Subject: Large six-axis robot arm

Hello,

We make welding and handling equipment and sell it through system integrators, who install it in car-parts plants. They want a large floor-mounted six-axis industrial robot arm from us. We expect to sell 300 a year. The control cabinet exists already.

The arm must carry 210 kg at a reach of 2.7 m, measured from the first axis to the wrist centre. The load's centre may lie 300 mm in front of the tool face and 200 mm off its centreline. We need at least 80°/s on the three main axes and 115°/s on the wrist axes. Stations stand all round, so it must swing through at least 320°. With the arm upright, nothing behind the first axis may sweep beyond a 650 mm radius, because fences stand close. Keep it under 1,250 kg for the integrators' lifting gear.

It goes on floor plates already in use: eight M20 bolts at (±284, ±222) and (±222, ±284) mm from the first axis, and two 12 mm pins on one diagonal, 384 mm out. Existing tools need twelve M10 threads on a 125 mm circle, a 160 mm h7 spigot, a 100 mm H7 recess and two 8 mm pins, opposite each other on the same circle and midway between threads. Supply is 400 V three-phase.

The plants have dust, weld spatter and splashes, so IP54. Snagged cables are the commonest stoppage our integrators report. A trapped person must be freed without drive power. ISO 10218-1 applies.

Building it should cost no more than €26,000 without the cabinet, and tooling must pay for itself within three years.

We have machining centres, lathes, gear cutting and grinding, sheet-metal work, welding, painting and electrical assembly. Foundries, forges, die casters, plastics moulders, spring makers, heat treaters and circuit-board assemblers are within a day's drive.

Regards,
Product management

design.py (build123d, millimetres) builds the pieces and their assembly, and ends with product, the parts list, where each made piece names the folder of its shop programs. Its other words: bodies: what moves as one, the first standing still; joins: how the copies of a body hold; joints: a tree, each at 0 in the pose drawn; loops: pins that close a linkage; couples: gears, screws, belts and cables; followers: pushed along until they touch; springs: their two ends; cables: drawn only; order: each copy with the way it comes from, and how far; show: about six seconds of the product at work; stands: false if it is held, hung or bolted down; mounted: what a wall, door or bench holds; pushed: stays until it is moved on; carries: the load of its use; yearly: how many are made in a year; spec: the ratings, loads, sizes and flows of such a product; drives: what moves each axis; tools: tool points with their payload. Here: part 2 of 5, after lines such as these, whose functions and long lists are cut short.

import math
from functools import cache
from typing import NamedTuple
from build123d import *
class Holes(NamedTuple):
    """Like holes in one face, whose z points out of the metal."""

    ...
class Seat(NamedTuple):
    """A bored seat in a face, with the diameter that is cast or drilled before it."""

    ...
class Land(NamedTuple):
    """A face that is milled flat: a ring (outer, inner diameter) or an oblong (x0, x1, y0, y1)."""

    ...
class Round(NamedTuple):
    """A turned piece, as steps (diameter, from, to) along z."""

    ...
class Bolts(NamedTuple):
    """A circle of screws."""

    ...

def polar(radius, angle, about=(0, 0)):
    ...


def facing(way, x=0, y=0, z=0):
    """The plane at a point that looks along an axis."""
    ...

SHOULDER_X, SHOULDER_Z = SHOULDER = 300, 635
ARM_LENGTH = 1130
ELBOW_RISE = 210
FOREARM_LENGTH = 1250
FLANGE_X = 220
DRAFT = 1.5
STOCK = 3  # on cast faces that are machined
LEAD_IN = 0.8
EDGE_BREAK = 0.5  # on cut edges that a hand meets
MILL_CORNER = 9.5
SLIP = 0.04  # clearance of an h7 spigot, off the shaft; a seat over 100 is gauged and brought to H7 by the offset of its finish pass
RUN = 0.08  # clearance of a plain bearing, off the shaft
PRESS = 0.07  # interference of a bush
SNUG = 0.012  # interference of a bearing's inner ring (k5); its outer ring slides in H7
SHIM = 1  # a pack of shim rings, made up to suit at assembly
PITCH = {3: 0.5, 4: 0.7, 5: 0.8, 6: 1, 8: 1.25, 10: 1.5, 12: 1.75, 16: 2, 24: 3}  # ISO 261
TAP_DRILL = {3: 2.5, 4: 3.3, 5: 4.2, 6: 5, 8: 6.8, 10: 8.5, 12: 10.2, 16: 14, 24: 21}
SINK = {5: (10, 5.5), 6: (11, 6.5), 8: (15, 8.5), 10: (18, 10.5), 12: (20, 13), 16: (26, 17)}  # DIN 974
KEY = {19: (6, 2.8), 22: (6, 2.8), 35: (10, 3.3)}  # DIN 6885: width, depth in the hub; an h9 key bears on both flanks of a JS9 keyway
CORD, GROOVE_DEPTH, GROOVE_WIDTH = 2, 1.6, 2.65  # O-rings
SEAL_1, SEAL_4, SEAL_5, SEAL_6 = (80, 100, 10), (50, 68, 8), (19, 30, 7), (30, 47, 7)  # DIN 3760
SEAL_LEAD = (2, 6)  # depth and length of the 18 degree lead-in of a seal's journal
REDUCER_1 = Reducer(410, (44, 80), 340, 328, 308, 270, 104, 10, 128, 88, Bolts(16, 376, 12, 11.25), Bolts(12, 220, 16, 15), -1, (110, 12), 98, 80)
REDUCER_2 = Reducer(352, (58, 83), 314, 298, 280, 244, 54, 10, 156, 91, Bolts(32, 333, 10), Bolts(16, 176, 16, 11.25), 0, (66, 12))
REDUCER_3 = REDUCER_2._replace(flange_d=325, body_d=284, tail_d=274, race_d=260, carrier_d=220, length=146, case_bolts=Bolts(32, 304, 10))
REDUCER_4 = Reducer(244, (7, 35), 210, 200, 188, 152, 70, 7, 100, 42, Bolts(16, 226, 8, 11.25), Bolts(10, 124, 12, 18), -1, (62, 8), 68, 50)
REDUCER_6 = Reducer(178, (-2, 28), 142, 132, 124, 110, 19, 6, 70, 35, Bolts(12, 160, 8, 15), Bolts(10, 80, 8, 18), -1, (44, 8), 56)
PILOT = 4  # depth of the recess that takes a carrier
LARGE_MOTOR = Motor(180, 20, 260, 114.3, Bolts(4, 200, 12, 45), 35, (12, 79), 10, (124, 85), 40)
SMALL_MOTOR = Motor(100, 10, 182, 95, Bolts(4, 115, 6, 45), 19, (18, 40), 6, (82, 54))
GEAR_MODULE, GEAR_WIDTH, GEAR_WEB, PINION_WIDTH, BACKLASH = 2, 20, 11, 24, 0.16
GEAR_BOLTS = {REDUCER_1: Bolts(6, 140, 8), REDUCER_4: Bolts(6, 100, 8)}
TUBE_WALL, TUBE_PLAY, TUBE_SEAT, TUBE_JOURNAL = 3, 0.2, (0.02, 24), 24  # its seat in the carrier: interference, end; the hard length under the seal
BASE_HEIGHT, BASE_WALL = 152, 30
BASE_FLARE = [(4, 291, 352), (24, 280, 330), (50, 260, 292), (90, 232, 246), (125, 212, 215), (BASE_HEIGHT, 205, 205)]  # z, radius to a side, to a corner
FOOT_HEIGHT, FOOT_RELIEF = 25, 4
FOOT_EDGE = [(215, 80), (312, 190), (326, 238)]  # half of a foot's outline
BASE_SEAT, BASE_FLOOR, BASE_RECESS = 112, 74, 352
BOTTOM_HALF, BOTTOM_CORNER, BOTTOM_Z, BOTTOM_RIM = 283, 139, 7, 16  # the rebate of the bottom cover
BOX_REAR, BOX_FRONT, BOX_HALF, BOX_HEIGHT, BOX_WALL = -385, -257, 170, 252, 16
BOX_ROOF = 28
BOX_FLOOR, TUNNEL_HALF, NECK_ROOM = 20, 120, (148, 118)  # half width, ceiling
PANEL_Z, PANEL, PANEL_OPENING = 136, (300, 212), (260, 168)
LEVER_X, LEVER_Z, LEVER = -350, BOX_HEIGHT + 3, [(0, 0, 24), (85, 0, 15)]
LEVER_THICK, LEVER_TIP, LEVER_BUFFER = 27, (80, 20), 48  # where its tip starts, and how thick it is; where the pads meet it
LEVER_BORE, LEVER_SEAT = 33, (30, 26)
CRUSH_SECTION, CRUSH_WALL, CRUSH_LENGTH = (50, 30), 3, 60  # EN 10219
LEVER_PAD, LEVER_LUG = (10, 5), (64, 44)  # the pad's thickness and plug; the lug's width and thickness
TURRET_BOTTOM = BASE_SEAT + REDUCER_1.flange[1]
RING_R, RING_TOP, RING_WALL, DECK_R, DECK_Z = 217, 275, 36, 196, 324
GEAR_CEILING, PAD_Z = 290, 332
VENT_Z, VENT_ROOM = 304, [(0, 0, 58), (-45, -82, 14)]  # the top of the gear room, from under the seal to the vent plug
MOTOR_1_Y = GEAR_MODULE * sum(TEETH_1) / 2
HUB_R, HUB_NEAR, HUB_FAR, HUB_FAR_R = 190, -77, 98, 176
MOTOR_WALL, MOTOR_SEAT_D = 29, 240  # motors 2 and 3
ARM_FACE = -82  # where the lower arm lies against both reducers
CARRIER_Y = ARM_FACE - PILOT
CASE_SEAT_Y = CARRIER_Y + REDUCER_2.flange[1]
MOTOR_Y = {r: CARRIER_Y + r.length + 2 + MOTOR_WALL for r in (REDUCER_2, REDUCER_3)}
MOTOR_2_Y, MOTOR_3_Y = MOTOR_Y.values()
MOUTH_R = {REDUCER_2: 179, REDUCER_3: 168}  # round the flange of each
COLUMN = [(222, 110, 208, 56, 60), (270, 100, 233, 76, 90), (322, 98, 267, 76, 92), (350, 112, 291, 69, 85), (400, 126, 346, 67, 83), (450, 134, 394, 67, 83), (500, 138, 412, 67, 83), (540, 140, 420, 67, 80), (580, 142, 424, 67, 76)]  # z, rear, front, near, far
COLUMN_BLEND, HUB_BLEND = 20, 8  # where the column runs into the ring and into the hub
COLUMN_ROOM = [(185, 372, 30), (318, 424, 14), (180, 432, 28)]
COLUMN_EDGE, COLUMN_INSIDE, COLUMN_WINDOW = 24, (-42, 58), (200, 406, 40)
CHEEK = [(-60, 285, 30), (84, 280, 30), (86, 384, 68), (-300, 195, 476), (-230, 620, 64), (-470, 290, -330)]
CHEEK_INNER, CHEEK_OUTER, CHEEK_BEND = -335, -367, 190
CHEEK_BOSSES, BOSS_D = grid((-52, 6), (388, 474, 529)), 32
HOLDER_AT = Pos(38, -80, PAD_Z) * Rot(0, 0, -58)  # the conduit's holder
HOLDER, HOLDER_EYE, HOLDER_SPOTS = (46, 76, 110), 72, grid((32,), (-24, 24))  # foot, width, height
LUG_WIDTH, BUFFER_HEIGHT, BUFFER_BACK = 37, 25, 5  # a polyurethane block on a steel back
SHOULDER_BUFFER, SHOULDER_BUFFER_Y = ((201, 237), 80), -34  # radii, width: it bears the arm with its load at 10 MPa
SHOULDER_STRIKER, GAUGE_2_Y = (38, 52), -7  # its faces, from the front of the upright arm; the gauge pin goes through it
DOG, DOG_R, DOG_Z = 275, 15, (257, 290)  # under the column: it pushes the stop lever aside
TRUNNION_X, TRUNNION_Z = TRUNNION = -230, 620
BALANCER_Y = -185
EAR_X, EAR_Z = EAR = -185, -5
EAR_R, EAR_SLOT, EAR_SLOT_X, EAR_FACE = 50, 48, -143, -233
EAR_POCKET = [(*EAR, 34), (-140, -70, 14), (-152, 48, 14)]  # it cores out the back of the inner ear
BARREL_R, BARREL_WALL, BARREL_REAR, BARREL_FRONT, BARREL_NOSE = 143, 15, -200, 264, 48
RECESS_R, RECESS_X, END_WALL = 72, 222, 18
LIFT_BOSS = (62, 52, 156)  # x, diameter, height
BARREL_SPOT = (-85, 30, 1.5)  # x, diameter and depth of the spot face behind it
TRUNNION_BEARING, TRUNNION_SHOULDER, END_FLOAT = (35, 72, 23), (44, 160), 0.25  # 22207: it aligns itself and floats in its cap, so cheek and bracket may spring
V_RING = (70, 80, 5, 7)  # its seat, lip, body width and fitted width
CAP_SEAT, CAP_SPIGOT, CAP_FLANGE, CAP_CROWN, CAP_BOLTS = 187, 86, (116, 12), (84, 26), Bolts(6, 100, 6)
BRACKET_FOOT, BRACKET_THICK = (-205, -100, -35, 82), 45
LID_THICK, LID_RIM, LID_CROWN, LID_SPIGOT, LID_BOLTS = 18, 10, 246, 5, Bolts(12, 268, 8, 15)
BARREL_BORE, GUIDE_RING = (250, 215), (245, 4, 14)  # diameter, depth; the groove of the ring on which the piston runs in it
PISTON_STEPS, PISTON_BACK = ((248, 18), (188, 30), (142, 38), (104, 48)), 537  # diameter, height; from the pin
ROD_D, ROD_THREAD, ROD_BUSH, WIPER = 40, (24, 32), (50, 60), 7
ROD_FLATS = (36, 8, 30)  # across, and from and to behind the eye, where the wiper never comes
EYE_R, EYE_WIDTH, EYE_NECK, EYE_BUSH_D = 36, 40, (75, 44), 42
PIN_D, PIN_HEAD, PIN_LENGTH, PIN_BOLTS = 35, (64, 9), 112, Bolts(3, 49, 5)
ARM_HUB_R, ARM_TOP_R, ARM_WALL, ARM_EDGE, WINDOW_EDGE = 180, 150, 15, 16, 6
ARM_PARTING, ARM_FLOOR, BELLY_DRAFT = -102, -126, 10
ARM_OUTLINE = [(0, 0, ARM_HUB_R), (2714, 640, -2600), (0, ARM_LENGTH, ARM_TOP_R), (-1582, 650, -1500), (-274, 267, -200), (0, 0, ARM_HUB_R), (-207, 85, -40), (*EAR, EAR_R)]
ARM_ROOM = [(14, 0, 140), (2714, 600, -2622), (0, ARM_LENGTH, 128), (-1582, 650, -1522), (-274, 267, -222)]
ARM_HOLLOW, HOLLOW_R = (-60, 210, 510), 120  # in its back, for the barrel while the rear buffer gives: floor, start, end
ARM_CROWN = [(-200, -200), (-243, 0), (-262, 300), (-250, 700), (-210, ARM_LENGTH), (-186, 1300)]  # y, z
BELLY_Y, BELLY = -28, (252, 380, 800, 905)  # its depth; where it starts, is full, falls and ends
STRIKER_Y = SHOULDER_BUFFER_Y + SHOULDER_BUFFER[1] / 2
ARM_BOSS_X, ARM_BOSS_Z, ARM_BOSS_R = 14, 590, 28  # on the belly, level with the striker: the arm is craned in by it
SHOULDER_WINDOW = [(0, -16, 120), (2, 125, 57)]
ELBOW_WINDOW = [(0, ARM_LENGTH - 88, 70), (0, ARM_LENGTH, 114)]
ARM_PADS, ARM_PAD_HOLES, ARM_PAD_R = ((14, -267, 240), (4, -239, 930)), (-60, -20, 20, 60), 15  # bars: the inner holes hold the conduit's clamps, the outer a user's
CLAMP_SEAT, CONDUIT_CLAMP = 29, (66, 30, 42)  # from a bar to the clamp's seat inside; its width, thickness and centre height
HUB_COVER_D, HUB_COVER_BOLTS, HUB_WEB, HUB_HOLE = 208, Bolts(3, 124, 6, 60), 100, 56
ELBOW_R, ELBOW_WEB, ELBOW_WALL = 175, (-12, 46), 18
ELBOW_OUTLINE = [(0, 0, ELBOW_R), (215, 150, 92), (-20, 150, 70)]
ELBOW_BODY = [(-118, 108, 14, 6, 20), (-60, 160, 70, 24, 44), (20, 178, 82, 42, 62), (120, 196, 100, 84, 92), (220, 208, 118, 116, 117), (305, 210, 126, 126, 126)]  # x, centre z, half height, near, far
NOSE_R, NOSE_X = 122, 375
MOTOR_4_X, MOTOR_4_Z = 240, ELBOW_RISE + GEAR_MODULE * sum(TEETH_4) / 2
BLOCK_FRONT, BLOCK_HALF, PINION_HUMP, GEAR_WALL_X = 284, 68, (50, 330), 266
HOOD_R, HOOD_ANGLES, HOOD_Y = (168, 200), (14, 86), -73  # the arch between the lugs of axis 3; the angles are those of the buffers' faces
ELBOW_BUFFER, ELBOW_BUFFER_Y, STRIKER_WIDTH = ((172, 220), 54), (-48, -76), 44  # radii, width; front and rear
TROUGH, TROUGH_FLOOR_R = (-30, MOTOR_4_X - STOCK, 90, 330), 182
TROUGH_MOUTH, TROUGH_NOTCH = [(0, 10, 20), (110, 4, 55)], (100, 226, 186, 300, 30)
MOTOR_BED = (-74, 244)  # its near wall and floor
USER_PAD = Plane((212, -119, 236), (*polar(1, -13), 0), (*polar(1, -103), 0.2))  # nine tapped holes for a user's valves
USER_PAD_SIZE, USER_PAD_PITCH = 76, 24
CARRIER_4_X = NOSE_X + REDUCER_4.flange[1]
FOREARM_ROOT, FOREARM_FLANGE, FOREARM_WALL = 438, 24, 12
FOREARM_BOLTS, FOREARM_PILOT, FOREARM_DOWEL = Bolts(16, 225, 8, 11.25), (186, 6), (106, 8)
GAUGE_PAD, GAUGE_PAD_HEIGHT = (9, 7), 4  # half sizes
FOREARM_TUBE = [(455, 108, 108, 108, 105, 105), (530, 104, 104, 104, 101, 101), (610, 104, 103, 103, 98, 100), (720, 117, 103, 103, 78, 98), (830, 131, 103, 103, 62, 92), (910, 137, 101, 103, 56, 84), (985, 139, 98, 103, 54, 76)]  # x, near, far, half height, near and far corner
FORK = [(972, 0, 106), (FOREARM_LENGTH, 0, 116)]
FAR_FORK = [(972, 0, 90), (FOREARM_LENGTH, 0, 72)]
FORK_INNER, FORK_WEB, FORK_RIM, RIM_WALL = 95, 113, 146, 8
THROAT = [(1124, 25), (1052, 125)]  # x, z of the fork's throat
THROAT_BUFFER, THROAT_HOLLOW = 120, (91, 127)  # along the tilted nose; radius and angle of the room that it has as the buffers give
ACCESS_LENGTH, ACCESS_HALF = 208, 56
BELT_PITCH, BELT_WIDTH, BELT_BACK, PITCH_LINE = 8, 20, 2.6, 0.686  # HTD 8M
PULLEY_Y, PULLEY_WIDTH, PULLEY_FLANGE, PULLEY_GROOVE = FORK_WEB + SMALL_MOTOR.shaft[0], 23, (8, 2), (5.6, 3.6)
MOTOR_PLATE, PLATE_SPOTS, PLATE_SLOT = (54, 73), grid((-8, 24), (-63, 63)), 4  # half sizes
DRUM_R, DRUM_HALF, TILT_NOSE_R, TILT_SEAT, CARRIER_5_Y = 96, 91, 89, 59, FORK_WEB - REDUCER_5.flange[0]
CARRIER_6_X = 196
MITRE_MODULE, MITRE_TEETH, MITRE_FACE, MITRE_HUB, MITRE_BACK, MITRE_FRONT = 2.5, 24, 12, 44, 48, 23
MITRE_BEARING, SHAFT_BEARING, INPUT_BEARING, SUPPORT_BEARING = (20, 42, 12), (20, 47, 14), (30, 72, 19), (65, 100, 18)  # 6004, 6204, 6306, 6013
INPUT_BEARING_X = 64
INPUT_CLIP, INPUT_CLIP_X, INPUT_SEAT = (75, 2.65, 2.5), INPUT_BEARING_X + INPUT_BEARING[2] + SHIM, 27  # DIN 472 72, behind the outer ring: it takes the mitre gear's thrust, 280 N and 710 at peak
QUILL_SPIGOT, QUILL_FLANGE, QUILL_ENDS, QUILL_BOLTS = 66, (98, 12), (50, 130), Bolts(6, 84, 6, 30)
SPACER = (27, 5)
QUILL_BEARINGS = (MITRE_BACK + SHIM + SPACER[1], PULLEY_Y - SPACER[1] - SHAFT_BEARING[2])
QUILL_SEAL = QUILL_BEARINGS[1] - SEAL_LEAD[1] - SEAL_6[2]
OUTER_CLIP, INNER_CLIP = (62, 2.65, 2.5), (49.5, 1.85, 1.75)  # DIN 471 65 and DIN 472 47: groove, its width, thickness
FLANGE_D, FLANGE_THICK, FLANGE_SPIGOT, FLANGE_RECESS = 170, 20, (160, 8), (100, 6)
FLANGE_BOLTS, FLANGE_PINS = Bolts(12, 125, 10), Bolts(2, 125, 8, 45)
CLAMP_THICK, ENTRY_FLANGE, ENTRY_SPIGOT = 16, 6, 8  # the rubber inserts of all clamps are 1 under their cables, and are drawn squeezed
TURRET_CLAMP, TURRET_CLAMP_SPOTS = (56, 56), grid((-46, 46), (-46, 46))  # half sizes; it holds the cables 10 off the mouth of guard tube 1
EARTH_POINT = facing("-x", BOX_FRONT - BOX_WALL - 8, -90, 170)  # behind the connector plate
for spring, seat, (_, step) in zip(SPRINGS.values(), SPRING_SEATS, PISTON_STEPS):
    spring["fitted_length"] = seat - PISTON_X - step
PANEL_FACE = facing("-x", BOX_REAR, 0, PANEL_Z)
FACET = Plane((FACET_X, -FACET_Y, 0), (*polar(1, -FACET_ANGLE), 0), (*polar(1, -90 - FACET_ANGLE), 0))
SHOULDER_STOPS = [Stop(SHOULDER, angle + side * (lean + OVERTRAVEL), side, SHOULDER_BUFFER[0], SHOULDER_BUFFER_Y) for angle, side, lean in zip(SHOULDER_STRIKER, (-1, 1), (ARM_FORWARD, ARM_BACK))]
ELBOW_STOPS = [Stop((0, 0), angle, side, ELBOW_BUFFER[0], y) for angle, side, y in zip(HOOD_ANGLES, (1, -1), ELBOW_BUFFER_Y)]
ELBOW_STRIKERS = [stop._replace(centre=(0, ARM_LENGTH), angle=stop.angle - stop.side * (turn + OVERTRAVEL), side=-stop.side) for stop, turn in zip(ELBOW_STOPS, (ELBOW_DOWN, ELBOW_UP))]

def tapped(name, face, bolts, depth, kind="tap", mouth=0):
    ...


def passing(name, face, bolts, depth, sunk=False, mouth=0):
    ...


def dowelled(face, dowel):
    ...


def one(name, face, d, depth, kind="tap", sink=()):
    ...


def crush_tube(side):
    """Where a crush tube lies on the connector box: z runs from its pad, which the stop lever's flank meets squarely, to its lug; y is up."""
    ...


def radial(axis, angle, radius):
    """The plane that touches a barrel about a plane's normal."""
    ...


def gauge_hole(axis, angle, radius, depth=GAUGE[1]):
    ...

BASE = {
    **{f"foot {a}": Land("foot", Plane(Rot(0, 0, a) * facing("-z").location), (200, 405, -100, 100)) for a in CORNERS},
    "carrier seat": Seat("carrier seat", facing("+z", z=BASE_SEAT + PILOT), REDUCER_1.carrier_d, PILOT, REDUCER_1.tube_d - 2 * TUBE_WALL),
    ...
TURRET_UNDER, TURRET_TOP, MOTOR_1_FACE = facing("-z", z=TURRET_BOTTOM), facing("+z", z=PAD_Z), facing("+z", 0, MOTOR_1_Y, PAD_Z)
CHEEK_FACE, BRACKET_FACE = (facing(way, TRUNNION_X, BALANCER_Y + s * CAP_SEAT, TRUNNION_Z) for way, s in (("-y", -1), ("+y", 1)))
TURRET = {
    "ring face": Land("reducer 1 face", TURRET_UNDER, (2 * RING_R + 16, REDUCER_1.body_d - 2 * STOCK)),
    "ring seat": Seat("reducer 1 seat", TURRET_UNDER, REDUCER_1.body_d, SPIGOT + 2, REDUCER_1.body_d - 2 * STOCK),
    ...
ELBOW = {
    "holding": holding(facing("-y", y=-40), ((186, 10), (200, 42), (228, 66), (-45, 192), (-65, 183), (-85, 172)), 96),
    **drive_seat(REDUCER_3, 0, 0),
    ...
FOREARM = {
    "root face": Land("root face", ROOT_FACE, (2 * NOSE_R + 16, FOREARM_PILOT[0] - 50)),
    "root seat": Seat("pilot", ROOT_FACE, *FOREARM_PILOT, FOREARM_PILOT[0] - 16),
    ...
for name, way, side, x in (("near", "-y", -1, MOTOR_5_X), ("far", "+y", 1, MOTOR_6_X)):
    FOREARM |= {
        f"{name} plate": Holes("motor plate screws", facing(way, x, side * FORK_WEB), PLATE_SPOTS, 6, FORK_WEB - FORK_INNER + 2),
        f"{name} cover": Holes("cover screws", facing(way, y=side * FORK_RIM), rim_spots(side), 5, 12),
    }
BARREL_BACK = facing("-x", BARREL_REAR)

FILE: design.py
BARREL = {
    "lid face": Land("lid face", BARREL_BACK, (2 * BARREL_R + 16, BARREL_BORE[0] - 2 * STOCK)),
    "bore": Seat("bore for lid and piston", BARREL_BACK, *BARREL_BORE, BARREL_BORE[0] - 2 * STOCK),
    "lid": tapped("lid screws", BARREL_BACK, LID_BOLTS, 18),
    "bush seat": Seat("rod bush seat", facing("+x", RECESS_X), ROD_BUSH[0], ROD_BUSH[1] + WIPER, ROD_D + 4),
    "lift": one("eye bolt", facing("+z", LIFT_BOSS[0], 0, LIFT_BOSS[2]), 12, 17),
    "spot": Land("spot face", facing("+z", BARREL_SPOT[0], 0, BARREL_R - BARREL_SPOT[2]), (BARREL_SPOT[1], 0), BARREL_SPOT[2]),
    **{f"centre {way}": one("grinder's centre", facing(way).offset(TRUNNION_SHOULDER[1] + TRUNNION_BEARING[2]), 5, 6, "blind") for way in ("-y", "+y")},  # its cone isn't drawn
}


# ---------------------------------------------------------------- Turned pieces
def pulley_d(teeth):
    return teeth * BELT_PITCH / math.pi - 2 * PITCH_LINE


def pulley_blank(teeth):
    d = pulley_d(teeth)
    return Round([(round(d) + PULLEY_FLANGE[0], 0, PULLEY_FLANGE[1]), (d, PULLEY_FLANGE[1], PULLEY_WIDTH)], [(SMALL_MOTOR.shaft_d, 0, PULLEY_WIDTH)], edge=0.4)


def pinion_blank(motor, teeth):
    length = motor.shaft[1] - motor.shaft[0] + 1
    return Round([(GEAR_MODULE * (teeth - 3), 0, length - PINION_WIDTH), (GEAR_MODULE * (teeth + 2), length - PINION_WIDTH, length)], [(motor.shaft_d, 0, length)], edge=0.5)


def gear_blank(reducer, teeth):
    return Round([(GEAR_MODULE * (teeth + 2), 0, GEAR_WIDTH)], [(reducer.input_d, 0, GEAR_WEB), (GEAR_BOLTS[reducer].circle + 22, GEAR_WEB, GEAR_WIDTH)], edge=0.5)


def gear_holes(reducer):
    return passing("gear screws", facing("+z", z=GEAR_WEB), GEAR_BOLTS[reducer], GEAR_WEB)


def clip_groove(clip, face):
    """The groove (diameter, from, to) of a circlip that bears on its far flank."""
    d, width, thickness = clip
    return d, face + thickness - width, face + thickness


def guard_tube(reducer, length):
    (d, recess), (tight, seat) = (reducer.tube_d, reducer.recess_d), TUBE_SEAT
    steps = [(recess - 2 * GROOVE_DEPTH, TUBE_PLAY, GROOVE_WIDTH), (recess - 0.4, GROOVE_WIDTH, PILOT), (d + tight, PILOT, seat), (d - SLIP, seat, length)]
    return Round(steps, [(d - 2 * TUBE_WALL, TUBE_PLAY, length)], edge=0.4, lead=3)


TUBE_1 = guard_tube(REDUCER_1, PAD_Z - ENTRY_SPIGOT - 2 - BASE_SEAT)
TUBE_4 = guard_tube(REDUCER_4, CARRIER_4_X - MOTOR_4_X - 10)
CAP_IN = TRUNNION_SHOULDER[1] - CAP_SEAT - 1
CAP_FLOOR = CAP_IN + 1 + TRUNNION_BEARING[2] + END_FLOAT
V_RING_Y = CAP_SEAT + CAP_IN - V_RING[3]  # its lip runs on the end of the cap
CAP = Round([(CAP_SPIGOT - SLIP, CAP_IN, 0), (CAP_FLANGE[0], 0, CAP_FLANGE[1]), (CAP_CROWN[0], CAP_FLANGE[1], CAP_CROWN[1])], [(TRUNNION_BEARING[1], CAP_IN, CAP_FLOOR), (TRUNNION_BEARING[1] - 8, CAP_FLOOR, CAP_FLOOR + 4)])
CAP_HOLES = passing("cap screws", facing("+z", z=CAP_FLANGE[1]), CAP_BOLTS, CAP_FLANGE[1], True, EDGE_BREAK)
CAP_NIPPLE = one("grease nipple", radial(facing("+z", z=(CAP_FLANGE[1] + CAP_CROWN[1]) / 2), 210, CAP_CROWN[0] / 2), 6, 8)
CAP_GREASE_WAY = (one("grease way", CAP_NIPPLE.face, 4, CAP_CROWN[0] / 2 - 1, "clear"), one("grease outlet", facing("-z", z=CAP_FLOOR + 4), 6, CAP_NIPPLE.face.origin.Z - CAP_FLOOR - 3, "blind"))
LID = Round([(BARREL_BORE[0] - 0.1, -LID_SPIGOT, 0), (2 * BARREL_R, 0, LID_RIM), (LID_CROWN, LID_RIM, LID_THICK)], edge=1)
LID_HOLES = passing("lid screws", facing("+z", z=LID_RIM), LID_BOLTS, LID_RIM)
LID_JACK = one("thread for the breather, and for the screw that holds the piston while the pin is fitted", facing("+z", z=LID_THICK), 10, LID_THICK + LID_SPIGOT, "tap through")
PISTON = Round([(d, z0, z1) for (d, z1), (_, z0) in zip(PISTON_STEPS, ((0, 0), *PISTON_STEPS))], [], [GUIDE_RING])
PISTON_THREAD = one("rod thread", facing("+z", z=PISTON_STEPS[-1][1]), ROD_THREAD[0], PISTON_STEPS[-1][1], "tap through")
PISTON_VENTS = Holes("air ways", PISTON_THREAD.face, Bolts(6, 72, 16).spots, 16, PISTON_STEPS[-1][1], "clear")  # they pass 14 l/s at 2 mbar, and take the pin spanner while the rod is drawn up to 300 N m
ROD_LENGTH = PISTON_BACK - PISTON_STEPS[-1][1] - EYE_NECK[0]
ROD_RELIEF = (19.6, 6)  # DIN 76
ROD = Round([(ROD_THREAD[0], -ROD_THREAD[1], 0), (ROD_D - RUN, 0, ROD_LENGTH), (ROD_THREAD[0], ROD_LENGTH, ROD_LENGTH + ROD_THREAD[1])], [], [(ROD_RELIEF[0], -ROD_RELIEF[1], 0), (ROD_RELIEF[0], ROD_LENGTH, ROD_LENGTH + ROD_RELIEF[1])], 2)
ROD_LANDS = [Land("spanner flat", facing(way, z=ROD_LENGTH).offset(ROD_FLATS[0] / 2), (-ROD_D / 2, ROD_D / 2, -ROD_FLATS[2], -ROD_FLATS[1]), 2) for way in ("+x", "-x")]
EYE_BUSH = Round([(EYE_BUSH_D + PRESS, 0, EYE_WIDTH)], [(PIN_D + PRESS, 0, EYE_WIDTH)])  # its bore closes in by its interference
EYE = {"seat": Seat("bush seat", facing("-y", y=-EYE_WIDTH / 2), EYE_BUSH_D, EYE_WIDTH + 1, 0), "rod": one("rod thread", facing("-x", -EYE_NECK[0]), ROD_THREAD[0], ROD_THREAD[1] + 5)}
PIN = Round([(PIN_D - RUN, -PIN_LENGTH, 0), (PIN_HEAD[0], 0, PIN_HEAD[1])])
PIN_HOLES = passing("pin screws", facing("+z", z=PIN_HEAD[1]), PIN_BOLTS, PIN_HEAD[1], True)
PIN_PULLER = one("thread for the grease plug and a puller", facing("+z", z=PIN_HEAD[1]), 10, 16)
PIN_GREASE_WAY = (one("grease way", PIN_PULLER.face, 5, PIN_HEAD[1] + BALANCER_Y - EAR_FACE + 2, "clear"), one("grease outlet", facing("-x", -PIN_D / 2, 0, EAR_FACE - BALANCER_Y), 4, PIN_D / 2 - 1, "clear"))
LEVER_PIN = Round([(LEVER_SEAT[0] + 0.05, 1 - LEVER_SEAT[1], 0), (LEVER_BORE - RUN, 0, LEVER_THICK + 0.3), (LEVER_BORE + 9, LEVER_THICK + 0.3, LEVER_THICK + 5)])
STOP_LEVER = {
    "tip": Land("tip, which passes under the turret's cheek", facing("+z", z=LEVER_TIP[1]), (LEVER_TIP[0], LEVER_TIP[0] + 35, -30, 30), LEVER_THICK - LEVER_TIP[1]),
    "bore": Seat("pivot bore", facing("+z", z=LEVER_THICK), LEVER_BORE, LEVER_THICK + 1, 0),
}
ADAPTER_FACE = FOREARM_ROOT - CARRIER_4_X
ADAPTER_TOP = ADAPTER_FACE + FOREARM_PILOT[1] - 1
ADAPTER_WEB = ADAPTER_TOP - SINK[12][1]
ADAPTER = Round([(2 * NOSE_R, -PILOT, ADAPTER_FACE), (FOREARM_PILOT[0] - 3 * SLIP, ADAPTER_FACE, ADAPTER_TOP)], [(REDUCER_4.carrier_d, -PILOT, 0), (REDUCER_4.tube_d - 2 * TUBE_WALL, 0, ADAPTER_WEB), (REDUCER_4.carrier_d - 4, ADAPTER_WEB, ADAPTER_TOP)])
ADAPTER_HOLES = {
    "carrier": passing("carrier screws", facing("+z", z=ADAPTER_WEB), REDUCER_4.carrier_bolts, ADAPTER_WEB),
    "forearm": tapped("forearm screws", facing("+z", z=ADAPTER_FACE), FOREARM_BOLTS, 19),
    "forearm dowel": dowelled(facing("+z", z=ADAPTER_FACE), FOREARM_DOWEL),
    "carrier dowel": dowelled(facing("-z"), REDUCER_4.dowel),
}
QUILL_SHOULDER, QUILL_CLIP, QUILL_RING = QUILL_BEARINGS[0] - SHIM, QUILL_BEARINGS[1] + SHAFT_BEARING[2], QUILL_ENDS[0] + 3.5
QUILL = Round(
    [(QUILL_SPIGOT - SLIP, QUILL_ENDS[0], TILT_SEAT), (QUILL_FLANGE[0], TILT_SEAT, TILT_SEAT + QUILL_FLANGE[1]), (SUPPORT_BEARING[0] + 6, TILT_SEAT + QUILL_FLANGE[1], FORK_INNER), (SUPPORT_BEARING[0] + SNUG, FORK_INNER, QUILL_ENDS[1])],
    [(MITRE_BEARING[1] - 5, QUILL_ENDS[0], QUILL_SHOULDER), (MITRE_BEARING[1], QUILL_SHOULDER, QUILL_SEAL), (SHAFT_BEARING[1], QUILL_SEAL, QUILL_ENDS[1])],
    [(OUTER_CLIP[0], FORK_WEB, FORK_WEB + OUTER_CLIP[1]), clip_groove(INNER_CLIP, QUILL_CLIP), (QUILL_SPIGOT - 2 * GROOVE_DEPTH, QUILL_RING - GROOVE_WIDTH / 2, QUILL_RING + GROOVE_WIDTH / 2)], 0.5)
QUILL_HOLES = passing("quill screws", facing("+z", z=TILT_SEAT + QUILL_FLANGE[1]), QUILL_BOLTS, QUILL_FLANGE[1])
SHAFT_STEPS = (MITRE_FRONT + 1, QUILL_BEARINGS[0] + 0.5, QUILL_BEARINGS[0] + MITRE_BEARING[2], QUILL_SEAL - 8, QUILL_BEARINGS[1], QUILL_CLIP - 0.5, PULLEY_Y + PULLEY_WIDTH - 1)
SHAFT = Round(list(zip((SMALL_MOTOR.shaft_d - 0.02, MITRE_BEARING[0] + SNUG, 25, SEAL_6[0] - SLIP, SHAFT_BEARING[0] + SNUG, SMALL_MOTOR.shaft_d - 0.02), SHAFT_STEPS, SHAFT_STEPS[1:])), edge=0.5, lead=3)
SHAFT_KEYS, KEY_LENGTH, KEY_DEPTH = (MITRE_FRONT + 13, PULLEY_Y + 10), 18, 3.5  # DIN 6885 A 6x6x18
SHAFT_ENDS = [one("end screw", facing(way, z=z), 6, 14) for way, z in (("-z", SHAFT_STEPS[0]), ("+z", SHAFT_STEPS[-1]))]
SHAFT_SPACER = Round([(SPACER[0], 0, SPACER[1])], [(SMALL_MOTOR.shaft_d + 0.5, 0, SPACER[1])], edge=0.3)
INPUT_SLEEVE = Round(*([(INPUT_BEARING[0] + over, MITRE_BACK, INPUT_BEARING_X - SHIM)] for over in (10, 0.2)), edge=0.4)
INPUT_GROOVE = clip_groove(INPUT_CLIP, INPUT_CLIP_X)
FLANGE_TOP = FLANGE_X - CARRIER_6_X
FLANGE_FLOOR = FLANGE_TOP - FLANGE_RECESS[1]
FLANGE = Round(
    [(REDUCER_6.recess_d - SLIP, 1 - PILOT, 0), (REDUCER_6.carrier_d, 0, FLANGE_TOP - FLANGE_THICK), (FLANGE_D, FLANGE_TOP - FLANGE_THICK, FLANGE_TOP - FLANGE_SPIGOT[1]), (FLANGE_SPIGOT[0] - 0.02, FLANGE_TOP - FLANGE_SPIGOT[1], FLANGE_TOP)],
    [(FLANGE_RECESS[0], FLANGE_FLOOR, FLANGE_TOP)])
FLANGE_HOLES = {
    "carrier": passing("carrier screws", facing("+z", z=FLANGE_FLOOR), REDUCER_6.carrier_bolts, FLANGE_FLOOR, True, EDGE_BREAK),
    "tool": tapped("tool screws", facing("+z", z=FLANGE_TOP), FLANGE_BOLTS, FLANGE_THICK, "tap through", EDGE_BREAK),
    "pins": tapped("tool pins", facing("+z", z=FLANGE_TOP), FLANGE_PINS, 12, "ream", EDGE_BREAK),
    "dowel": dowelled(facing("-z"), REDUCER_6.dowel),
    "gauge": gauge_hole(facing("+z", z=FLANGE_TOP - (FLANGE_THICK + FLANGE_SPIGOT[1]) / 2), 0, FLANGE_D / 2),
}


# ---------------------------------------------------------------- Sketches and features
def outline(circles, grow=0):
    """Arcs (x, y, radius) joined by tangents, anticlockwise; a negative radius is a hollow."""
    circles = [(Vector(x, y), r + grow) for x, y, r in circles]
    normals = []
    for (a, ra), (b, rb) in zip(circles, circles[1:] + circles[:1]):
        normals.append(math.degrees(math.atan2((b - a).Y, (b - a).X) - math.acos((ra - rb) / (b - a).length)))
    with BuildSketch(mode=Mode.PRIVATE) as sketch:
        with BuildLine():
            for k, (centre, r) in enumerate(circles):
                start, end = normals[k - 1], normals[k]
                sweep = (end - start) % 360 - (360 if r < 0 else 0)
                ThreePointArc(*(centre + polar(r, start + sweep * f) for f in (0, 0.5, 1)))
                after, r_after = circles[(k + 1) % len(circles)]
                Line(centre + polar(r, end), after + polar(r_after, end))
        make_face()
    return upward(sketch.face())


def upward(face):
    return face if face.normal_at().Z > 0 else -face


def rounded(corners):
    """A polygon whose corners are sharp (x, y) or rounded (x, y, radius)."""
    with BuildSketch(mode=Mode.PRIVATE) as sketch:
        Polygon(*(c[:2] for c in corners), align=None)
        for x, y, radius in (c for c in corners if len(c) == 3):
            fillet(sketch.vertices().sort_by_distance((x, y, 0))[0], radius)
    return upward(sketch.face())


def oblong(x0, x1, y0, y1, radius=0):
    return rounded([(x, y, radius) if radius else (x, y) for x, y in ((x0, y0), (x1, y0), (x1, y1), (x0, y1))])


def disc(x, y, radius):
    return Pos(x, y) * Face(Wire.make_circle(radius))


def lug(stop, inner, start=BUFFER_HEIGHT, width=LUG_WIDTH):
    """The outline of what stands behind a stop's face."""
    return Pos(*stop.centre) * Rot(0, 0, stop.angle) * oblong(inner, stop.radii[1] + 2, *sorted((stop.side * start, stop.side * (start + width))), 5)


def sector(radii, angles, corner=5):
    """Straight-sided, between two radii of the origin."""
    return rounded([(*polar(radii[i], angles[k]), corner) for i, k in ((0, 0), (1, 0), (1, 1), (0, 1))])


def boss(face, size, depth, draft):
    """A pad that slopes away under a face."""
    x, y = (half + depth * math.tan(math.radians(draft)) for half in size)
    return face.offset(-depth).location * tapered(oblong(-x, x, -y, y, min(x, y) - min(size) + 4), depth, draft)


def tapered(profile, height, draft=DRAFT, edge=0):
    """A profile drawn up with draft, its top edge rounded."""
    with BuildPart(mode=Mode.PRIVATE) as body:
        extrude(profile, height, taper=draft)
        if edge:
            fillet(body.faces().sort_by(Axis.Z)[-1].edges(), edge)
    return body.part


def across(profile, y0, y1, draft=DRAFT, edge=0):
    """A side profile (x, z) drawn across the robot from y0 to y1."""
    body = tapered(profile, abs(y1 - y0), draft, edge)
    return facing("-y", y=y0).location * (body if y1 < y0 else body.mirror(Plane.XY))


def lengthwise(profile, reach=800):
    """A front profile (y, z) drawn forward and back."""
    return facing("+x", -reach).location * tapered(profile, 2 * reach, 0)


def turned(corners, on=Plane.XY):
    """A half section (radius, z) revolved about a plane's normal."""
    with BuildPart(mode=Mode.PRIVATE) as body:
        revolve(Plane.XZ * rounded(corners), Axis.Z)
    return on.location * body.part


def barrel(on, d, z0, z1):
    return on.location * Pos(0, 0, min(z0, z1)) * Solid.make_cylinder(d / 2, abs(z1 - z0))


def creases(part):
    """The sharp edges of a solid."""
    sides = {}
    for face in part.faces():
        for edge in face.edges():
            sides.setdefault(edge, []).append(face.normal_at(edge @ 0.5))
    return ShapeList(edge for edge, normals in sides.items() if len(normals) == 2 and normals[0].get_angle(normals[1]) > 20)


def astride(profile, near, far, edge=0):
    """A side profile drawn to both sides of the parting at y = 0."""
    return across(profile, 0, near, DRAFT, edge) + across(profile, 0, far, DRAFT, edge)


def box_section(low, high, near, far, near_r, far_r):
    """A rounded oblong with draft to both sides of the parting."""
    near_in, far_in = (width * math.tan(math.radians(DRAFT)) for width in (near, far))
    return rounded([(0, low), (far, low + far_in, far_r), (far, high - far_in, far_r), (0, high), (-near, high - near_in, near_r), (-near, low + near_in, near_r)])


def blend(body, radius, above=-math.inf):
    """Rounds the creases that the last feature left."""
    fillet(body.edges(Select.NEW).filter_by(lambda e: e.center().Z > above), radius)


def drill_depth(holes):
    """How deep the drill goes at its full diameter."""
    return holes.depth + {"tap": 2 * PITCH.get(holes.d, 0), "ream": 1.5 * (8 <= holes.d <= 20)}.get(holes.kind, 1)


def drill_d(holes):
    return TAP_DRILL[holes.d] if "tap" in holes.kind else holes.d - (0.2 if holes.d < 13 else 0.5) if holes.kind == "ream" else holes.d


def machine(*features):
    """Cuts lands, seats and holes from the piece being built."""
    cuts = []
    for f in features:
        if isinstance(f, Land):
            profile = disc(0, 0, f.size[0] / 2) if len(f.size) == 2 else oblong(*f.size, MILL_CORNER)
            extrude(f.face * profile, f.stock + 1, mode=Mode.SUBTRACT)
        elif isinstance(f, Seat):
            r = f.d / 2
            cuts.append(turned([(0, -f.depth), (r, -f.depth), (r, -LEAD_IN), (r + LEAD_IN + 0.2, 0.2), (0, 0.2)], f.face))
        else:
            r, core, deep = f.d / 2, drill_d(f) / 2, drill_depth(f)
            tip = [(0, -deep - 0.6 * core), (core, -deep), *[(core, -f.depth)] * (deep > f.depth and r - core > 0.2), (r, -f.depth)] if f.kind in ("tap", "ream", "blind") else [(0, -deep), (r, -deep)]
            rim = f.sink[0] / 2 if f.sink else r
            step = [(r, -f.sink[1]), (rim, -f.sink[1])] if f.sink else []
            mouth = [(rim, -f.mouth), (rim + f.mouth + 0.2, 0.2)] if f.mouth else [(rim, 0.2)]
            tool = turned([*tip, *step, *mouth, (0, 0.2)])
            cuts += [at * tool for at in f.places()]
    if cuts:
        add(cuts, mode=Mode.SUBTRACT)


def rims(part, plane):
    """The outlines of a piece's flat faces in a plane."""
    return [face.outer_wire() for face in part.faces().filter_by(plane).sort_by(SortBy.AREA) if abs(plane.to_local_coords(face.center()).Z) < 0.01]


def break_rims(body, *planes):
    """Chamfers the edges where milled faces run out in the cast skin."""
    for plane in planes:
        for rim in rims(body.part, plane):
            if len(rim.edges()) > 1:
                chamfer(rim.edges(), EDGE_BREAK)
            else:
                r = rim.edge().radius - EDGE_BREAK
                add(turned([(r - 0.2, 0.2), (r + 1, -1), (r + 1, 0.2)], Plane(rim.edge().arc_center, plane.x_dir, plane.z_dir)), mode=Mode.SUBTRACT)


def contour(steps, edge, side=1, lead=-1):
    """Corners (radius, z) along turned steps, with a chamfer on each that stands out; side is -1 in a bore."""
    corners = []
    for k, (d, z0, z1) in enumerate(steps):
        before, after = (not 0 <= j < len(steps) or side * (d - steps[j][0]) > 2 * edge for j in (k - 1, k + 1))
        corners += [(d / 2 - side * edge, z0), (d / 2, z0 + edge)] if before else [(d / 2, z0)]
        depth, length = SEAL_LEAD if k == lead else (edge, edge)
        corners += [(d / 2, z1 - length), (d / 2 - side * depth, z1)] if after else [(d / 2, z1)]
    return corners


def bore_contour(piece):
    """The inside of a turned piece, from its low end to its high end."""
    low, high = piece.outside[0][1], piece.outside[-1][2]
    if not piece.inside:
        return [(0, low), (0, high)]
    corners, (d0, start, _), (d1, _, end) = contour(piece.inside, piece.edge, -1), piece.inside[0], piece.inside[-1]
    if start > low:
        corners[:2] = [(0, low), (0, start), (d0 / 2, start)]
    if end < high:
        corners[-2:] = [(d1 / 2, end), (0, end), (0, high)]
    return corners


def spin(piece):
    """Revolves a turned piece and cuts its grooves."""
    revolve(Plane.XZ * rounded(contour(piece.outside, piece.edge, lead=piece.lead) + bore_contour(piece)[::-1]), Axis.Z)
    for d, z0, z1 in piece.grooves:
        outside = next(step[0] for step in piece.outside if step[1] <= z0 < step[2])
        radii = (d / 2, outside / 2 + 1) if outside - d < 6 else (0, d / 2)
        revolve(Plane.XZ * oblong(*radii, z0, z1), Axis.Z, mode=Mode.SUBTRACT)

def keyway(bore, z0, z1):
    width, depth = KEY[bore]
    extrude(Plane.XY.offset(z0) * oblong(0, bore / 2 + depth, -width / 2, width / 2), z1 - z0, mode=Mode.SUBTRACT)


def gear_outline(teeth):
    """Involute teeth of 20 degrees, one of them on +x; their tips reach past the blank."""
    pitch = GEAR_MODULE * teeth / 2
    base, root, tip = pitch * math.cos(math.radians(20)), pitch - 1.25 * GEAR_MODULE, pitch + 1.1 * GEAR_MODULE

    def half(radius):
        involute = [math.tan(a) - a for a in (math.radians(20), math.acos(min(base / radius, 1)))]
        return math.degrees((math.pi * GEAR_MODULE / 2 - BACKLASH / 2) / (2 * pitch) + involute[0] - involute[1])

    radii = (max(base, root), (max(base, root) + tip) / 2, tip)
    edges = []
    for a in (360 * k / teeth for k in range(teeth)):
        for side in (-1, 1):
            edges.append(Edge.make_three_point_arc(*(polar(r, a + side * half(r)) for r in radii)))
            if base > root:
                edges.append(Edge.make_line(*(polar(r, a + side * half(base)) for r in (root, base))))
        edges.append(Edge.make_line(polar(tip, a - half(tip)), polar(tip, a + half(tip))))
        edges.append(Edge.make_line(polar(root, a + half(root)), polar(root, a + 360 / teeth - half(root))))
    return upward(Face(Wire(edges)))


# ---------------------------------------------------------------- Castings: the skin of each, with its machining stock, and the room inside
def flare(wall=0):
    """The base's skirt, which runs from a rounded square up into a circle."""
    sections = []
    for z, side, corner in BASE_FLARE:
        points = [(*polar(side - wall + (corner - side) * math.sin(math.radians(2 * a)) ** 2, a), z) for a in range(180, 540, 15)]
        sections.append(Face(Wire([Edge.make_spline([Vector(p) for p in points], periodic=True)])))
    with BuildPart(mode=Mode.PRIVATE) as body:
        loft(sections)
    return body.part


def bottom_outline(inset=0):
    half = BOTTOM_HALF - inset
    return oblong(-half, half, -half, half, BOTTOM_CORNER - inset)


def foot_outline():
    quarter = [*FOOT_EDGE, *((y, x) for x, y in reversed(FOOT_EDGE))]
    return rounded([(*tuple(Vector(p).rotate(Axis.Z, a))[:2], r) for a in range(0, 360, 90) for p, r in zip(quarter, (40, 60, 25, 25, 60, 40))])


def lever_lug(side):
    """It stands on the connector box, behind a crush tube."""
    (width, thick), height = LEVER_LUG, CRUSH_SECTION[1]
    foot = crush_tube(side) * facing("+y", 0, -height / 2 - 1, CRUSH_LENGTH).location
    return foot * tapered(oblong(-width / 2, width / 2, -thick, 0, 6), height + 4, DRAFT, 3)


@cache
def base_skin():
    parting = Pos(0, 0, FOOT_RELIEF)
    with BuildPart() as skin:
        add(flare())
        add(parting * tapered(foot_outline(), FOOT_HEIGHT - FOOT_RELIEF, 3, 5))
        blend(skin, 20)
        add(parting * tapered(oblong(BOX_FRONT - 110, -90, -BOX_HALF - 3, BOX_HALF + 3, 30), BASE_HEIGHT - 18, DRAFT, 12))
        blend(skin, 12, FOOT_RELIEF + 1)
        add(parting * Rot(180, 0, 0) * tapered(foot_outline(), FOOT_RELIEF + STOCK, 3))
        add(parting * tapered(oblong(BOX_REAR - 9, BOX_FRONT + 6, -BOX_HALF - 6, BOX_HALF + 6, 18), BOX_HEIGHT - FOOT_RELIEF, DRAFT, 8))
        add(Pos(LEVER_X, 0, BOX_HEIGHT - 1) * tapered(disc(*LEVER[0]), LEVER_Z + STOCK + 1 - BOX_HEIGHT, 5))
        add([lever_lug(side) for side in (-1, 1)])
    return skin.part


@cache
def base_room():
    """Under the reducer's floor, through the cable tunnel into the connector box, and up round the reducer."""
    with BuildPart() as room:
        add(flare(BASE_WALL))
        split(bisect_by=Plane.XY.offset(BASE_FLOOR - STOCK), keep=Keep.BOTTOM)
        extrude(room.faces().sort_by(Axis.Z)[0], 20)
        add(Pos(0, 0, BOX_FLOOR) * tapered(oblong(BOX_REAR + BOX_WALL, BOX_FRONT - BOX_WALL, BOX_WALL - BOX_HALF, BOX_HALF - BOX_WALL, 12), BOX_HEIGHT - BOX_FLOOR - BOX_ROOF, 0, 8))
        extrude(facing("+x", BOX_FRONT - 40) * oblong(-TUNNEL_HALF, TUNNEL_HALF, BOX_FLOOR + 2, BASE_FLOOR - STOCK - 2, 12), 140)
        extrude(Plane.XY.offset(BOX_FLOOR + 4) * upward((oblong(BOX_FRONT - 30, -140, -NECK_ROOM[0], NECK_ROOM[0], 12) - disc(0, 0, BASE_RECESS / 2 + 22)).face()), NECK_ROOM[1] - BOX_FLOOR - 4)
        extrude(PANEL_FACE.offset(-30) * oblong(-PANEL_OPENING[0] / 2, PANEL_OPENING[0] / 2, -PANEL_OPENING[1] / 2, PANEL_OPENING[1] / 2, 14), 50)
        hole, ceiling = BASE["carrier seat"].rough / 2, BASE_FLOOR - STOCK
        add(turned([(0, ceiling - 5), (hole + 25, ceiling - 5), (hole + 25, ceiling), (hole, ceiling, 20), (hole, BASE_HEIGHT), (0, BASE_HEIGHT)]))
        add([barrel(EARTH_POINT, 28, -12, 0), barrel(BASE["lever"].face, 2 * LEVER[0][2] + 8, -34, 0)], mode=Mode.SUBTRACT)
        add(turned([(0, BASE_SEAT + PILOT), (BASE_RECESS / 2, BASE_SEAT + PILOT, 4), (BASE_RECESS / 2, BASE_HEIGHT + 10), (0, BASE_HEIGHT + 10)]))
    return room.part


def turret_cheek():
    """The outer bracket of the balancer, which sweeps out of the turret's ring and up."""
    bend = [(-110, RING_TOP - 2), (CHEEK_OUTER, RING_TOP - 2, CHEEK_BEND), (CHEEK_OUTER, 800), (CHEEK_INNER, 800), (CHEEK_INNER, DECK_Z - 10, CHEEK_BEND - 25), (-110, DECK_Z - 10)]
    with BuildPart() as cheek:
        add(across(outline(CHEEK), 0, CHEEK_OUTER - 10, 0))
        add(lengthwise(rounded(bend)), mode=Mode.INTERSECT)
        fillet(creases(cheek.part).filter_by(lambda e: e.center().Y < -111), 8)
        add(across(disc(*TRUNNION, CAP_FLANGE[0] / 2 + 3), CHEEK_INNER - 10, BALANCER_Y - CAP_SEAT - STOCK))
        add([across(disc(x, z, BOSS_D / 2 + 3), CHEEK_INNER - 3, BALANCER_Y - CAP_SEAT - STOCK, 6, 3) for x, z in CHEEK_BOSSES])
    return cheek.part


def turret_dog():
    """A rib under the column, whose round nose meets the stop lever."""
    with BuildPart() as dog:
        add(Pos(0, 0, DOG_Z[0]) * tapered(outline([(RING_R - 20, 0, DOG_R + 9), (DOG, 0, DOG_R)]), 100, 0))
        add(astride(rounded([(RING_R - 50, DOG_Z[0]), (DOG + 20, DOG_Z[0]), (DOG + 20, DOG_Z[1]), (RING_R - 50, DOG_Z[1] + 50)]), -40, 40), mode=Mode.INTERSECT)
    return dog.part


@cache
def turret_skin():
    x0, x1, y0, y1 = BRACKET_FOOT
    pad = LARGE_MOTOR.square / 2 + 4
    shoulder = facing("+y", SHOULDER_X, 0, SHOULDER_Z).rotated((0, 110, 0))
    with BuildPart() as skin:
        add(turned([(0, TURRET_BOTTOM - STOCK), (RING_R, TURRET_BOTTOM - STOCK), (RING_R, RING_TOP, 10), (DECK_R, DECK_Z, 12), (0, DECK_Z)], Plane.XY.rotated((0, 0, 90))))
        loft([Plane((0, 0, z), (0, 1, 0), (0, 0, -1)) * box_section(*sizes, COLUMN_EDGE, COLUMN_EDGE) for z, *sizes in COLUMN])
        blend(skin, COLUMN_BLEND)
        hub = [(0, HUB_NEAR + 1), (HUB_R - 2, HUB_NEAR + 1), (HUB_R - 2, 0, 40), (HUB_FAR_R, HUB_FAR, 22), (MOTOR_SEAT_D / 2, HUB_FAR), (MOTOR_SEAT_D / 2 - 5, MOTOR_2_Y + STOCK), (0, MOTOR_2_Y + STOCK)]
        add(turned(hub, shoulder))
        blend(skin, HUB_BLEND)
        collar = [(0, HUB_NEAR), (HUB_R, HUB_NEAR, 4), (HUB_R + 1, -22, 6), (HUB_R - 3, -14), (0, -14)]
        add(turned(collar, shoulder))
        add([astride(lug(stop, 160), HUB_NEAR + 1, 30, 3) for stop in SHOULDER_STOPS])
        add(turret_cheek())
        blend(skin, 12)
        add(Pos(0, MOTOR_1_Y, RING_TOP + 6) * tapered(oblong(-pad, pad, -pad, pad, 16), PAD_Z + STOCK - RING_TOP - 6, 0))
        add(Pos(0, 0, RING_TOP + 8) * tapered(oblong(x0 - 4, x1 + 4, y0 - 4, y1 + 4, 10), PAD_Z + STOCK - RING_TOP - 8, 0))
        add(Pos(0, 0, PAD_Z - 20) * tapered(oblong(*(-TURRET_CLAMP[0] - 4, TURRET_CLAMP[0] + 4) * 2, 12), 20 + STOCK, 0))
        add(turret_dog())
        add(HOLDER_AT * Pos(0, 0, -20) * tapered(oblong(-8, HOLDER[0] + 4, -HOLDER[1] / 2 - 4, HOLDER[1] / 2 + 4, 8), 20 + STOCK))
    return skin.part


def drive_room(r, x, z):
    """The room of a main reducer, and the hole for its motor."""
    mouth, seat, motor, floor = MOUTH_R[r], r.body_d / 2 - STOCK, LARGE_MOTOR.pilot_d / 2 - STOCK, MOTOR_Y[r] - MOTOR_WALL
    section = [(0, -150), (mouth + 2, -150), (mouth, CASE_SEAT_Y - STOCK), (seat, CASE_SEAT_Y - STOCK), (seat, floor, 5), (motor, floor), (motor, MOTOR_Y[r] + 20), (0, MOTOR_Y[r] + 20)]
    return turned(section, facing("+y", x, 0, z))


@cache
def turret_rooms():
    seat, wide = REDUCER_1.body_d / 2 - STOCK, RING_R - RING_WALL
    with BuildPart() as gears:
        add(turned([(0, TURRET_BOTTOM - 20), (seat, TURRET_BOTTOM - 20), (seat, TURRET_BOTTOM + 34), (wide, TURRET_BOTTOM + 46, 6), (wide, GEAR_CEILING, 14), (0, GEAR_CEILING)]))
        add(Pos(0, 0, GEAR_CEILING - 1) * tapered(outline(VENT_ROOM), VENT_Z - GEAR_CEILING + 1, 10, 4))
        add(barrel(TURRET_TOP, TURRET["datum"].rough, -60, 20))
        add(barrel(MOTOR_1_FACE, TURRET["motor 1 seat"].rough, -94, 20))
    with BuildPart() as column:
        add(astride(outline(COLUMN_ROOM), *COLUMN_INSIDE, 8))
        add(across(disc(*COLUMN_WINDOW), 20, 150))
    return gears.part, drive_room(REDUCER_2, *SHOULDER), column.part, barrel(CHEEK_FACE, TURRET["cap seat"].rough, -50, 20)


@cache
def bracket_skin():
    x0, x1, y0, y1 = BRACKET_FOOT
    face = BALANCER_Y + CAP_SEAT
    with BuildPart() as skin:
        add(across(oblong(x0, x1, PAD_Z - 5, PAD_Z + BRACKET_THICK + 4, 5), y0, y1))
        add(across(outline([(x0 + 14, PAD_Z + 20, 12), (x1 - 14, PAD_Z + 20, 12), (-130, 440, 28), (*TRUNNION, CAP_FLANGE[0] / 2 + 6)]), y0, face - 3, DRAFT, 5))
        add(across(disc(*TRUNNION, CAP_FLANGE[0] / 2 + 3), y0 + 10, face + STOCK))
        add(across(disc(*TRUNNION, CAP_SPIGOT / 2 - 2), face + STOCK, y0), mode=Mode.SUBTRACT)
    return skin.part


def arm_profile(wall=0):
    """The lower arm from the front: a crowned outer face, flat hubs and a belly between them."""
    hub = ARM_FLOOR - STOCK if wall else ARM_FACE + STOCK
    crown = [(y + wall, z) for y, z in ARM_CROWN]
    start, full, falls, end = BELLY
    shift = 70 if wall else 0
    with BuildSketch(mode=Mode.PRIVATE) as sketch:
        with BuildLine():
            Spline(*crown)
            FilletPolyline((hub, crown[0][1]), (hub, start - shift), (BELLY_Y - wall, full), (BELLY_Y - wall, falls), (hub, end + shift / 2), (hub, crown[-1][1]), radius=120)
            Line(crown[0], (hub, crown[0][1]))
            Line(crown[-1], (hub, crown[-1][1]))
        make_face()
    return upward(sketch.face())


@cache
def arm_skin():
    (first, last), (_, outer), rear = SHOULDER_STRIKER, SHOULDER_BUFFER[0], ELBOW_STRIKERS[1]
    with BuildPart() as skin:
        add(across(outline(ARM_OUTLINE), ARM_PARTING, -280, 2))
        add(across(outline(ARM_OUTLINE), ARM_PARTING, 0, BELLY_DRAFT))
        add(lengthwise(arm_profile()), mode=Mode.INTERSECT)
        fillet(creases(skin.part).filter_by(lambda e: e.center().Y < ARM_PARTING), ARM_EDGE)
        fillet(creases(skin.part), 12)
        roots = [sector((160, outer + 4), (first + 0.5, last - 0.5)), lug(rear, 125, 0, STRIKER_WIDTH)]
        add([Pos(0, ARM_PARTING) * astride(root, -36, ARM_FACE - 2 - ARM_PARTING, 3) for root in roots])
        add(across(sector((HUB_R + 6, outer + 5), SHOULDER_STRIKER), ARM_PARTING, STRIKER_Y, DRAFT, 2))
        add(across(disc(ARM_BOSS_X, ARM_BOSS_Z, ARM_BOSS_R), BELLY_Y - 1, STRIKER_Y, 2))
        add([across(lug(stop, HOOD_R[0], 0, STRIKER_WIDTH), ARM_PARTING, stop.y + ELBOW_BUFFER[1] / 2, DRAFT, 2) for stop in ELBOW_STRIKERS])
        add([across(outline([(x + dx, z, ARM_PAD_R + 3) for dx in ARM_PAD_HOLES[::3]]), y + 14, y, 12, 3) for x, y, z in ARM_PADS])
        add(across(outline(EAR_POCKET), ARM_FACE + STOCK + 1, ARM_PARTING, 3, 3), mode=Mode.SUBTRACT)
    return skin.part


def arm_hollow(wall=0):
    """The barrel nests here when the arm lies on its rear buffer."""
    floor, start, end = ARM_HOLLOW
    radius, corner = HOLLOW_R + wall, BARREL_NOSE + wall
    return turned([(0, start - wall), (radius, start - wall, corner), (radius, end + wall, corner), (0, end + wall)], facing("+z", floor - HOLLOW_R, BALANCER_Y).rotated((0, 0, 180)))


@cache
def arm_room():
    with BuildPart() as room:
        add(across(outline(ARM_ROOM, 2), -280, 0))
        add(lengthwise(arm_profile(ARM_WALL)), mode=Mode.INTERSECT)
        fillet(creases(room.part), 6)
        add(arm_hollow(ARM_WALL), mode=Mode.SUBTRACT)
        add([boss(facing("+y", x, y + CLAMP_SEAT, z), [size / 2 + 1 for size in CONDUIT_CLAMP[:2]], 16, 20) for x, y, z in ARM_PADS], mode=Mode.SUBTRACT)
        add([across(outline(window, 4), ARM_FLOOR - 30, -310, 2) for window in (SHOULDER_WINDOW, ELBOW_WINDOW)])
        web, hole, outer, inner = HUB_WEB / 2, HUB_HOLE / 2, ARM_FLOOR + 7, CARRIER_Y - 7
        hub = [(0, outer - 30), (web, outer - 30), (web, outer, 3), (hole, outer), (hole, inner), (web, inner, 3), (web - 1, inner + 50), (0, inner + 50)]
        add([turned(hub, facing("+y", z=z)) for z in (0, ARM_LENGTH)])
    return room.part


@cache
def arm_shell():
    """The hollow arm; its windows' rims are rounded for the conduit."""
    with BuildPart() as shell:
        add(arm_skin())
        add(arm_room(), mode=Mode.SUBTRACT)
        fillet(shell.edges(Select.NEW).filter_by(lambda e: e.center().Y < ARM_FLOOR - 50), WINDOW_EDGE)
    return shell.part


def ear_slot():
    """The gap between the two ears, in which the balancer's eye swings."""
    return facing("-z", z=130).location * tapered(oblong(EAR_X - 80, EAR_SLOT_X, -BALANCER_Y - EAR_SLOT / 2, EAR_SLOT / 2 - BALANCER_Y, 4), 260, 0)


def elbow_section(x, centre, half, near, far):
    """Two half ellipses, which meet on the parting with draft."""
    halves = []
    for width in (-near, far):
        points = [Vector(x, width * math.sin(math.radians(a)), centre + half * math.cos(math.radians(a))) for a in range(0, 181, 30)]
        lean = -2 * math.tan(math.radians(DRAFT)) * half
        halves.append(Edge.make_spline(points, [Vector(0, width, lean) * (math.pi / 6), Vector(0, -width, lean) * (math.pi / 6)], parameters=list(range(7)), scale=False))
    return Face(Wire(halves))


@cache
def elbow_skin():
    hood = sector((HOOD_R[0] - 20, 300), (HOOD_ANGLES[0] + 13, HOOD_ANGLES[1] - 13)) & disc(0, 0, HOOD_R[1])
    hump_r, hump_x = PINION_HUMP
    with BuildPart() as skin:
        add([across(outline(ELBOW_OUTLINE), 0, y, 3, edge) for y, edge in zip(ELBOW_WEB, (5, 14))])
        loft([elbow_section(*row) for row in ELBOW_BODY])
        add(turned([(0, 40), (166, 40), (150, MOTOR_3_Y - 2, 10), (MOTOR_SEAT_D / 2 + 2, MOTOR_3_Y - 2), (MOTOR_SEAT_D / 2 - 4, MOTOR_3_Y + STOCK), (0, MOTOR_3_Y + STOCK)], facing("+y")))
        blend(skin, 10)
        add(across(upward(hood.face()), 0, HOOD_Y, DRAFT, 5))
        add([across(lug(stop, HOOD_R[0] - 24), 0, stop.y - ELBOW_BUFFER[1] / 2 - 2, DRAFT, 2) for stop in ELBOW_STOPS])
        add(barrel(facing("+x", z=ELBOW_RISE), 2 * NOSE_R, 300, NOSE_X + STOCK))
        add(astride(oblong(MOTOR_4_X - 8, BLOCK_FRONT, ELBOW_RISE, MOTOR_4_Z + BLOCK_HALF, 10), -BLOCK_HALF, BLOCK_HALF + STOCK, 6))
        add(turned([(0, BLOCK_FRONT - 10), (hump_r + 12, BLOCK_FRONT - 10), (hump_r, hump_x - 4, 14), (0, hump_x)], facing("+x", z=MOTOR_4_Z)))
        add(USER_PAD.location * Pos(0, 0, -22) * tapered(oblong(*[-USER_PAD_SIZE / 2 - 10, USER_PAD_SIZE / 2 + 10] * 2, 18), 22, 25, 3))
        blend(skin, 10)
    return skin.part


@cache
def elbow_rooms():
    """The reducer's room, the gear room of axis 4, and the trough under motor 4, through which the wrist cables reach the guard tube."""
    near, floor = MOTOR_BED
    with BuildPart() as gears:
        add(turned([(0, GEAR_WALL_X), (REDUCER_4.body_d / 2 - STOCK, GEAR_WALL_X, 5), (REDUCER_4.body_d / 2 - STOCK, NOSE_X + 20), (0, NOSE_X + 20)], facing("+x", z=ELBOW_RISE)))
        add(barrel(facing("+x", z=MOTOR_4_Z), ELBOW["motor 4 seat"].rough, MOTOR_4_X - 10, PINION_HUMP[1] - 16))
        add(barrel(facing("+x", z=ELBOW_RISE), ELBOW["datum"].rough, MOTOR_4_X - 10, NOSE_X))
    with BuildPart() as trough:
        loft([elbow_section(x, centre, *(size - ELBOW_WALL for size in sizes)) for x, centre, *sizes in ELBOW_BODY[1:]])
        add(across(upward((oblong(*TROUGH) - disc(0, 0, TROUGH_FLOOR_R)).face()), -140, 140, 0), mode=Mode.INTERSECT)
        add(across(oblong(-100, MOTOR_4_X - STOCK, floor, 400), near, 130, 0))
        add(across(oblong(200, MOTOR_4_X + 1, floor + 3, MOTOR_4_Z - 58), -72, 72, 0))
        extrude(Plane.XY.offset(floor - 45) * outline(TROUGH_MOUTH), 60)
        add(across(oblong(*TROUGH_NOTCH), 20, 126, 0))
    return drive_room(REDUCER_3, 0, 0), gears.part, trough.part


def forearm_tube(wall=0):
    sections = []
    for x, *sizes in FOREARM_TUBE:
        near, far, half, near_r, far_r = (size - wall for size in sizes)
        sections.append(facing("+x", x) * box_section(-half, half, near, far, near_r, far_r))
    with BuildPart(mode=Mode.PRIVATE) as body:
        loft(sections)
    return body.part


def access_outline(grow=0):
    """The shield-shaped access plate; x runs from its tip."""
    return outline([(20, 0, 20), (150, 260 - ACCESS_HALF, 260), (ACCESS_LENGTH - 20, 22 - ACCESS_HALF, 20), (ACCESS_LENGTH - 20, ACCESS_HALF - 22, 20), (150, ACCESS_HALF - 260, 260)], grow)


def cheek_pocket(side, bosses):
    """The room of a belt inside a cheek's rim, less the bosses of the cover screws."""
    with BuildSketch(mode=Mode.PRIVATE) as sketch:
        add(outline(FORK if side < 0 else FAR_FORK, -RIM_WALL))
        with Locations(*bosses):
            Circle(6.5, mode=Mode.SUBTRACT)
    return upward(sketch.face())


def plate_outline(grow=0):
    x, z = MOTOR_PLATE
    return outline([(42 - x, 42 - z, 42), (x - 22, 22 - z, 22), (x - 22, z - 22, 22), (42 - x, z - 42, 42)], grow)


@cache
def forearm_skin():
    with BuildPart() as skin:
        add(forearm_tube())
        add(turned([(0, FOREARM_ROOT - STOCK), (NOSE_R, FOREARM_ROOT - STOCK), (NOSE_R, FOREARM_ROOT + FOREARM_FLANGE + 3, 6), (98, FOREARM_ROOT + 90), (0, FOREARM_ROOT + 90)], facing("+x")))
        add([across(outline(FORK, 4), 0, -FORK_RIM - STOCK), across(outline(FORK, 4), 0, FORK_INNER - 2, DRAFT, 45)])
        add(across(outline(FAR_FORK, 4), 0, FORK_RIM + STOCK))
        blend(skin, 12)
        add(FACET.location * Pos(0, 0, -30) * tapered(access_outline(20), 30, 31))
        add(boss(FOREARM["gauge 4"].face, GAUGE_PAD, GAUGE_PAD_HEIGHT + 2, 15))
    return skin.part


def throat(wall=0):
    (x0, z0), (x1, z1) = THROAT
    return rounded([(x1 - wall, -z1), (1400, -z1), (1400, z1), (x1 - wall, z1), (x0 - wall, z0, 40), (x0 - wall, -z0, 40)])


def nose_hollows(wall=0):
    """Where the tilt housing's nose lies at the ends of its range."""
    radius, angle = THROAT_HOLLOW
    return [barrel(facing("+x", FOREARM_LENGTH).rotated((0, end * angle, 0)), 2 * (radius + wall), 40, 280) for end in (-1, 1)]
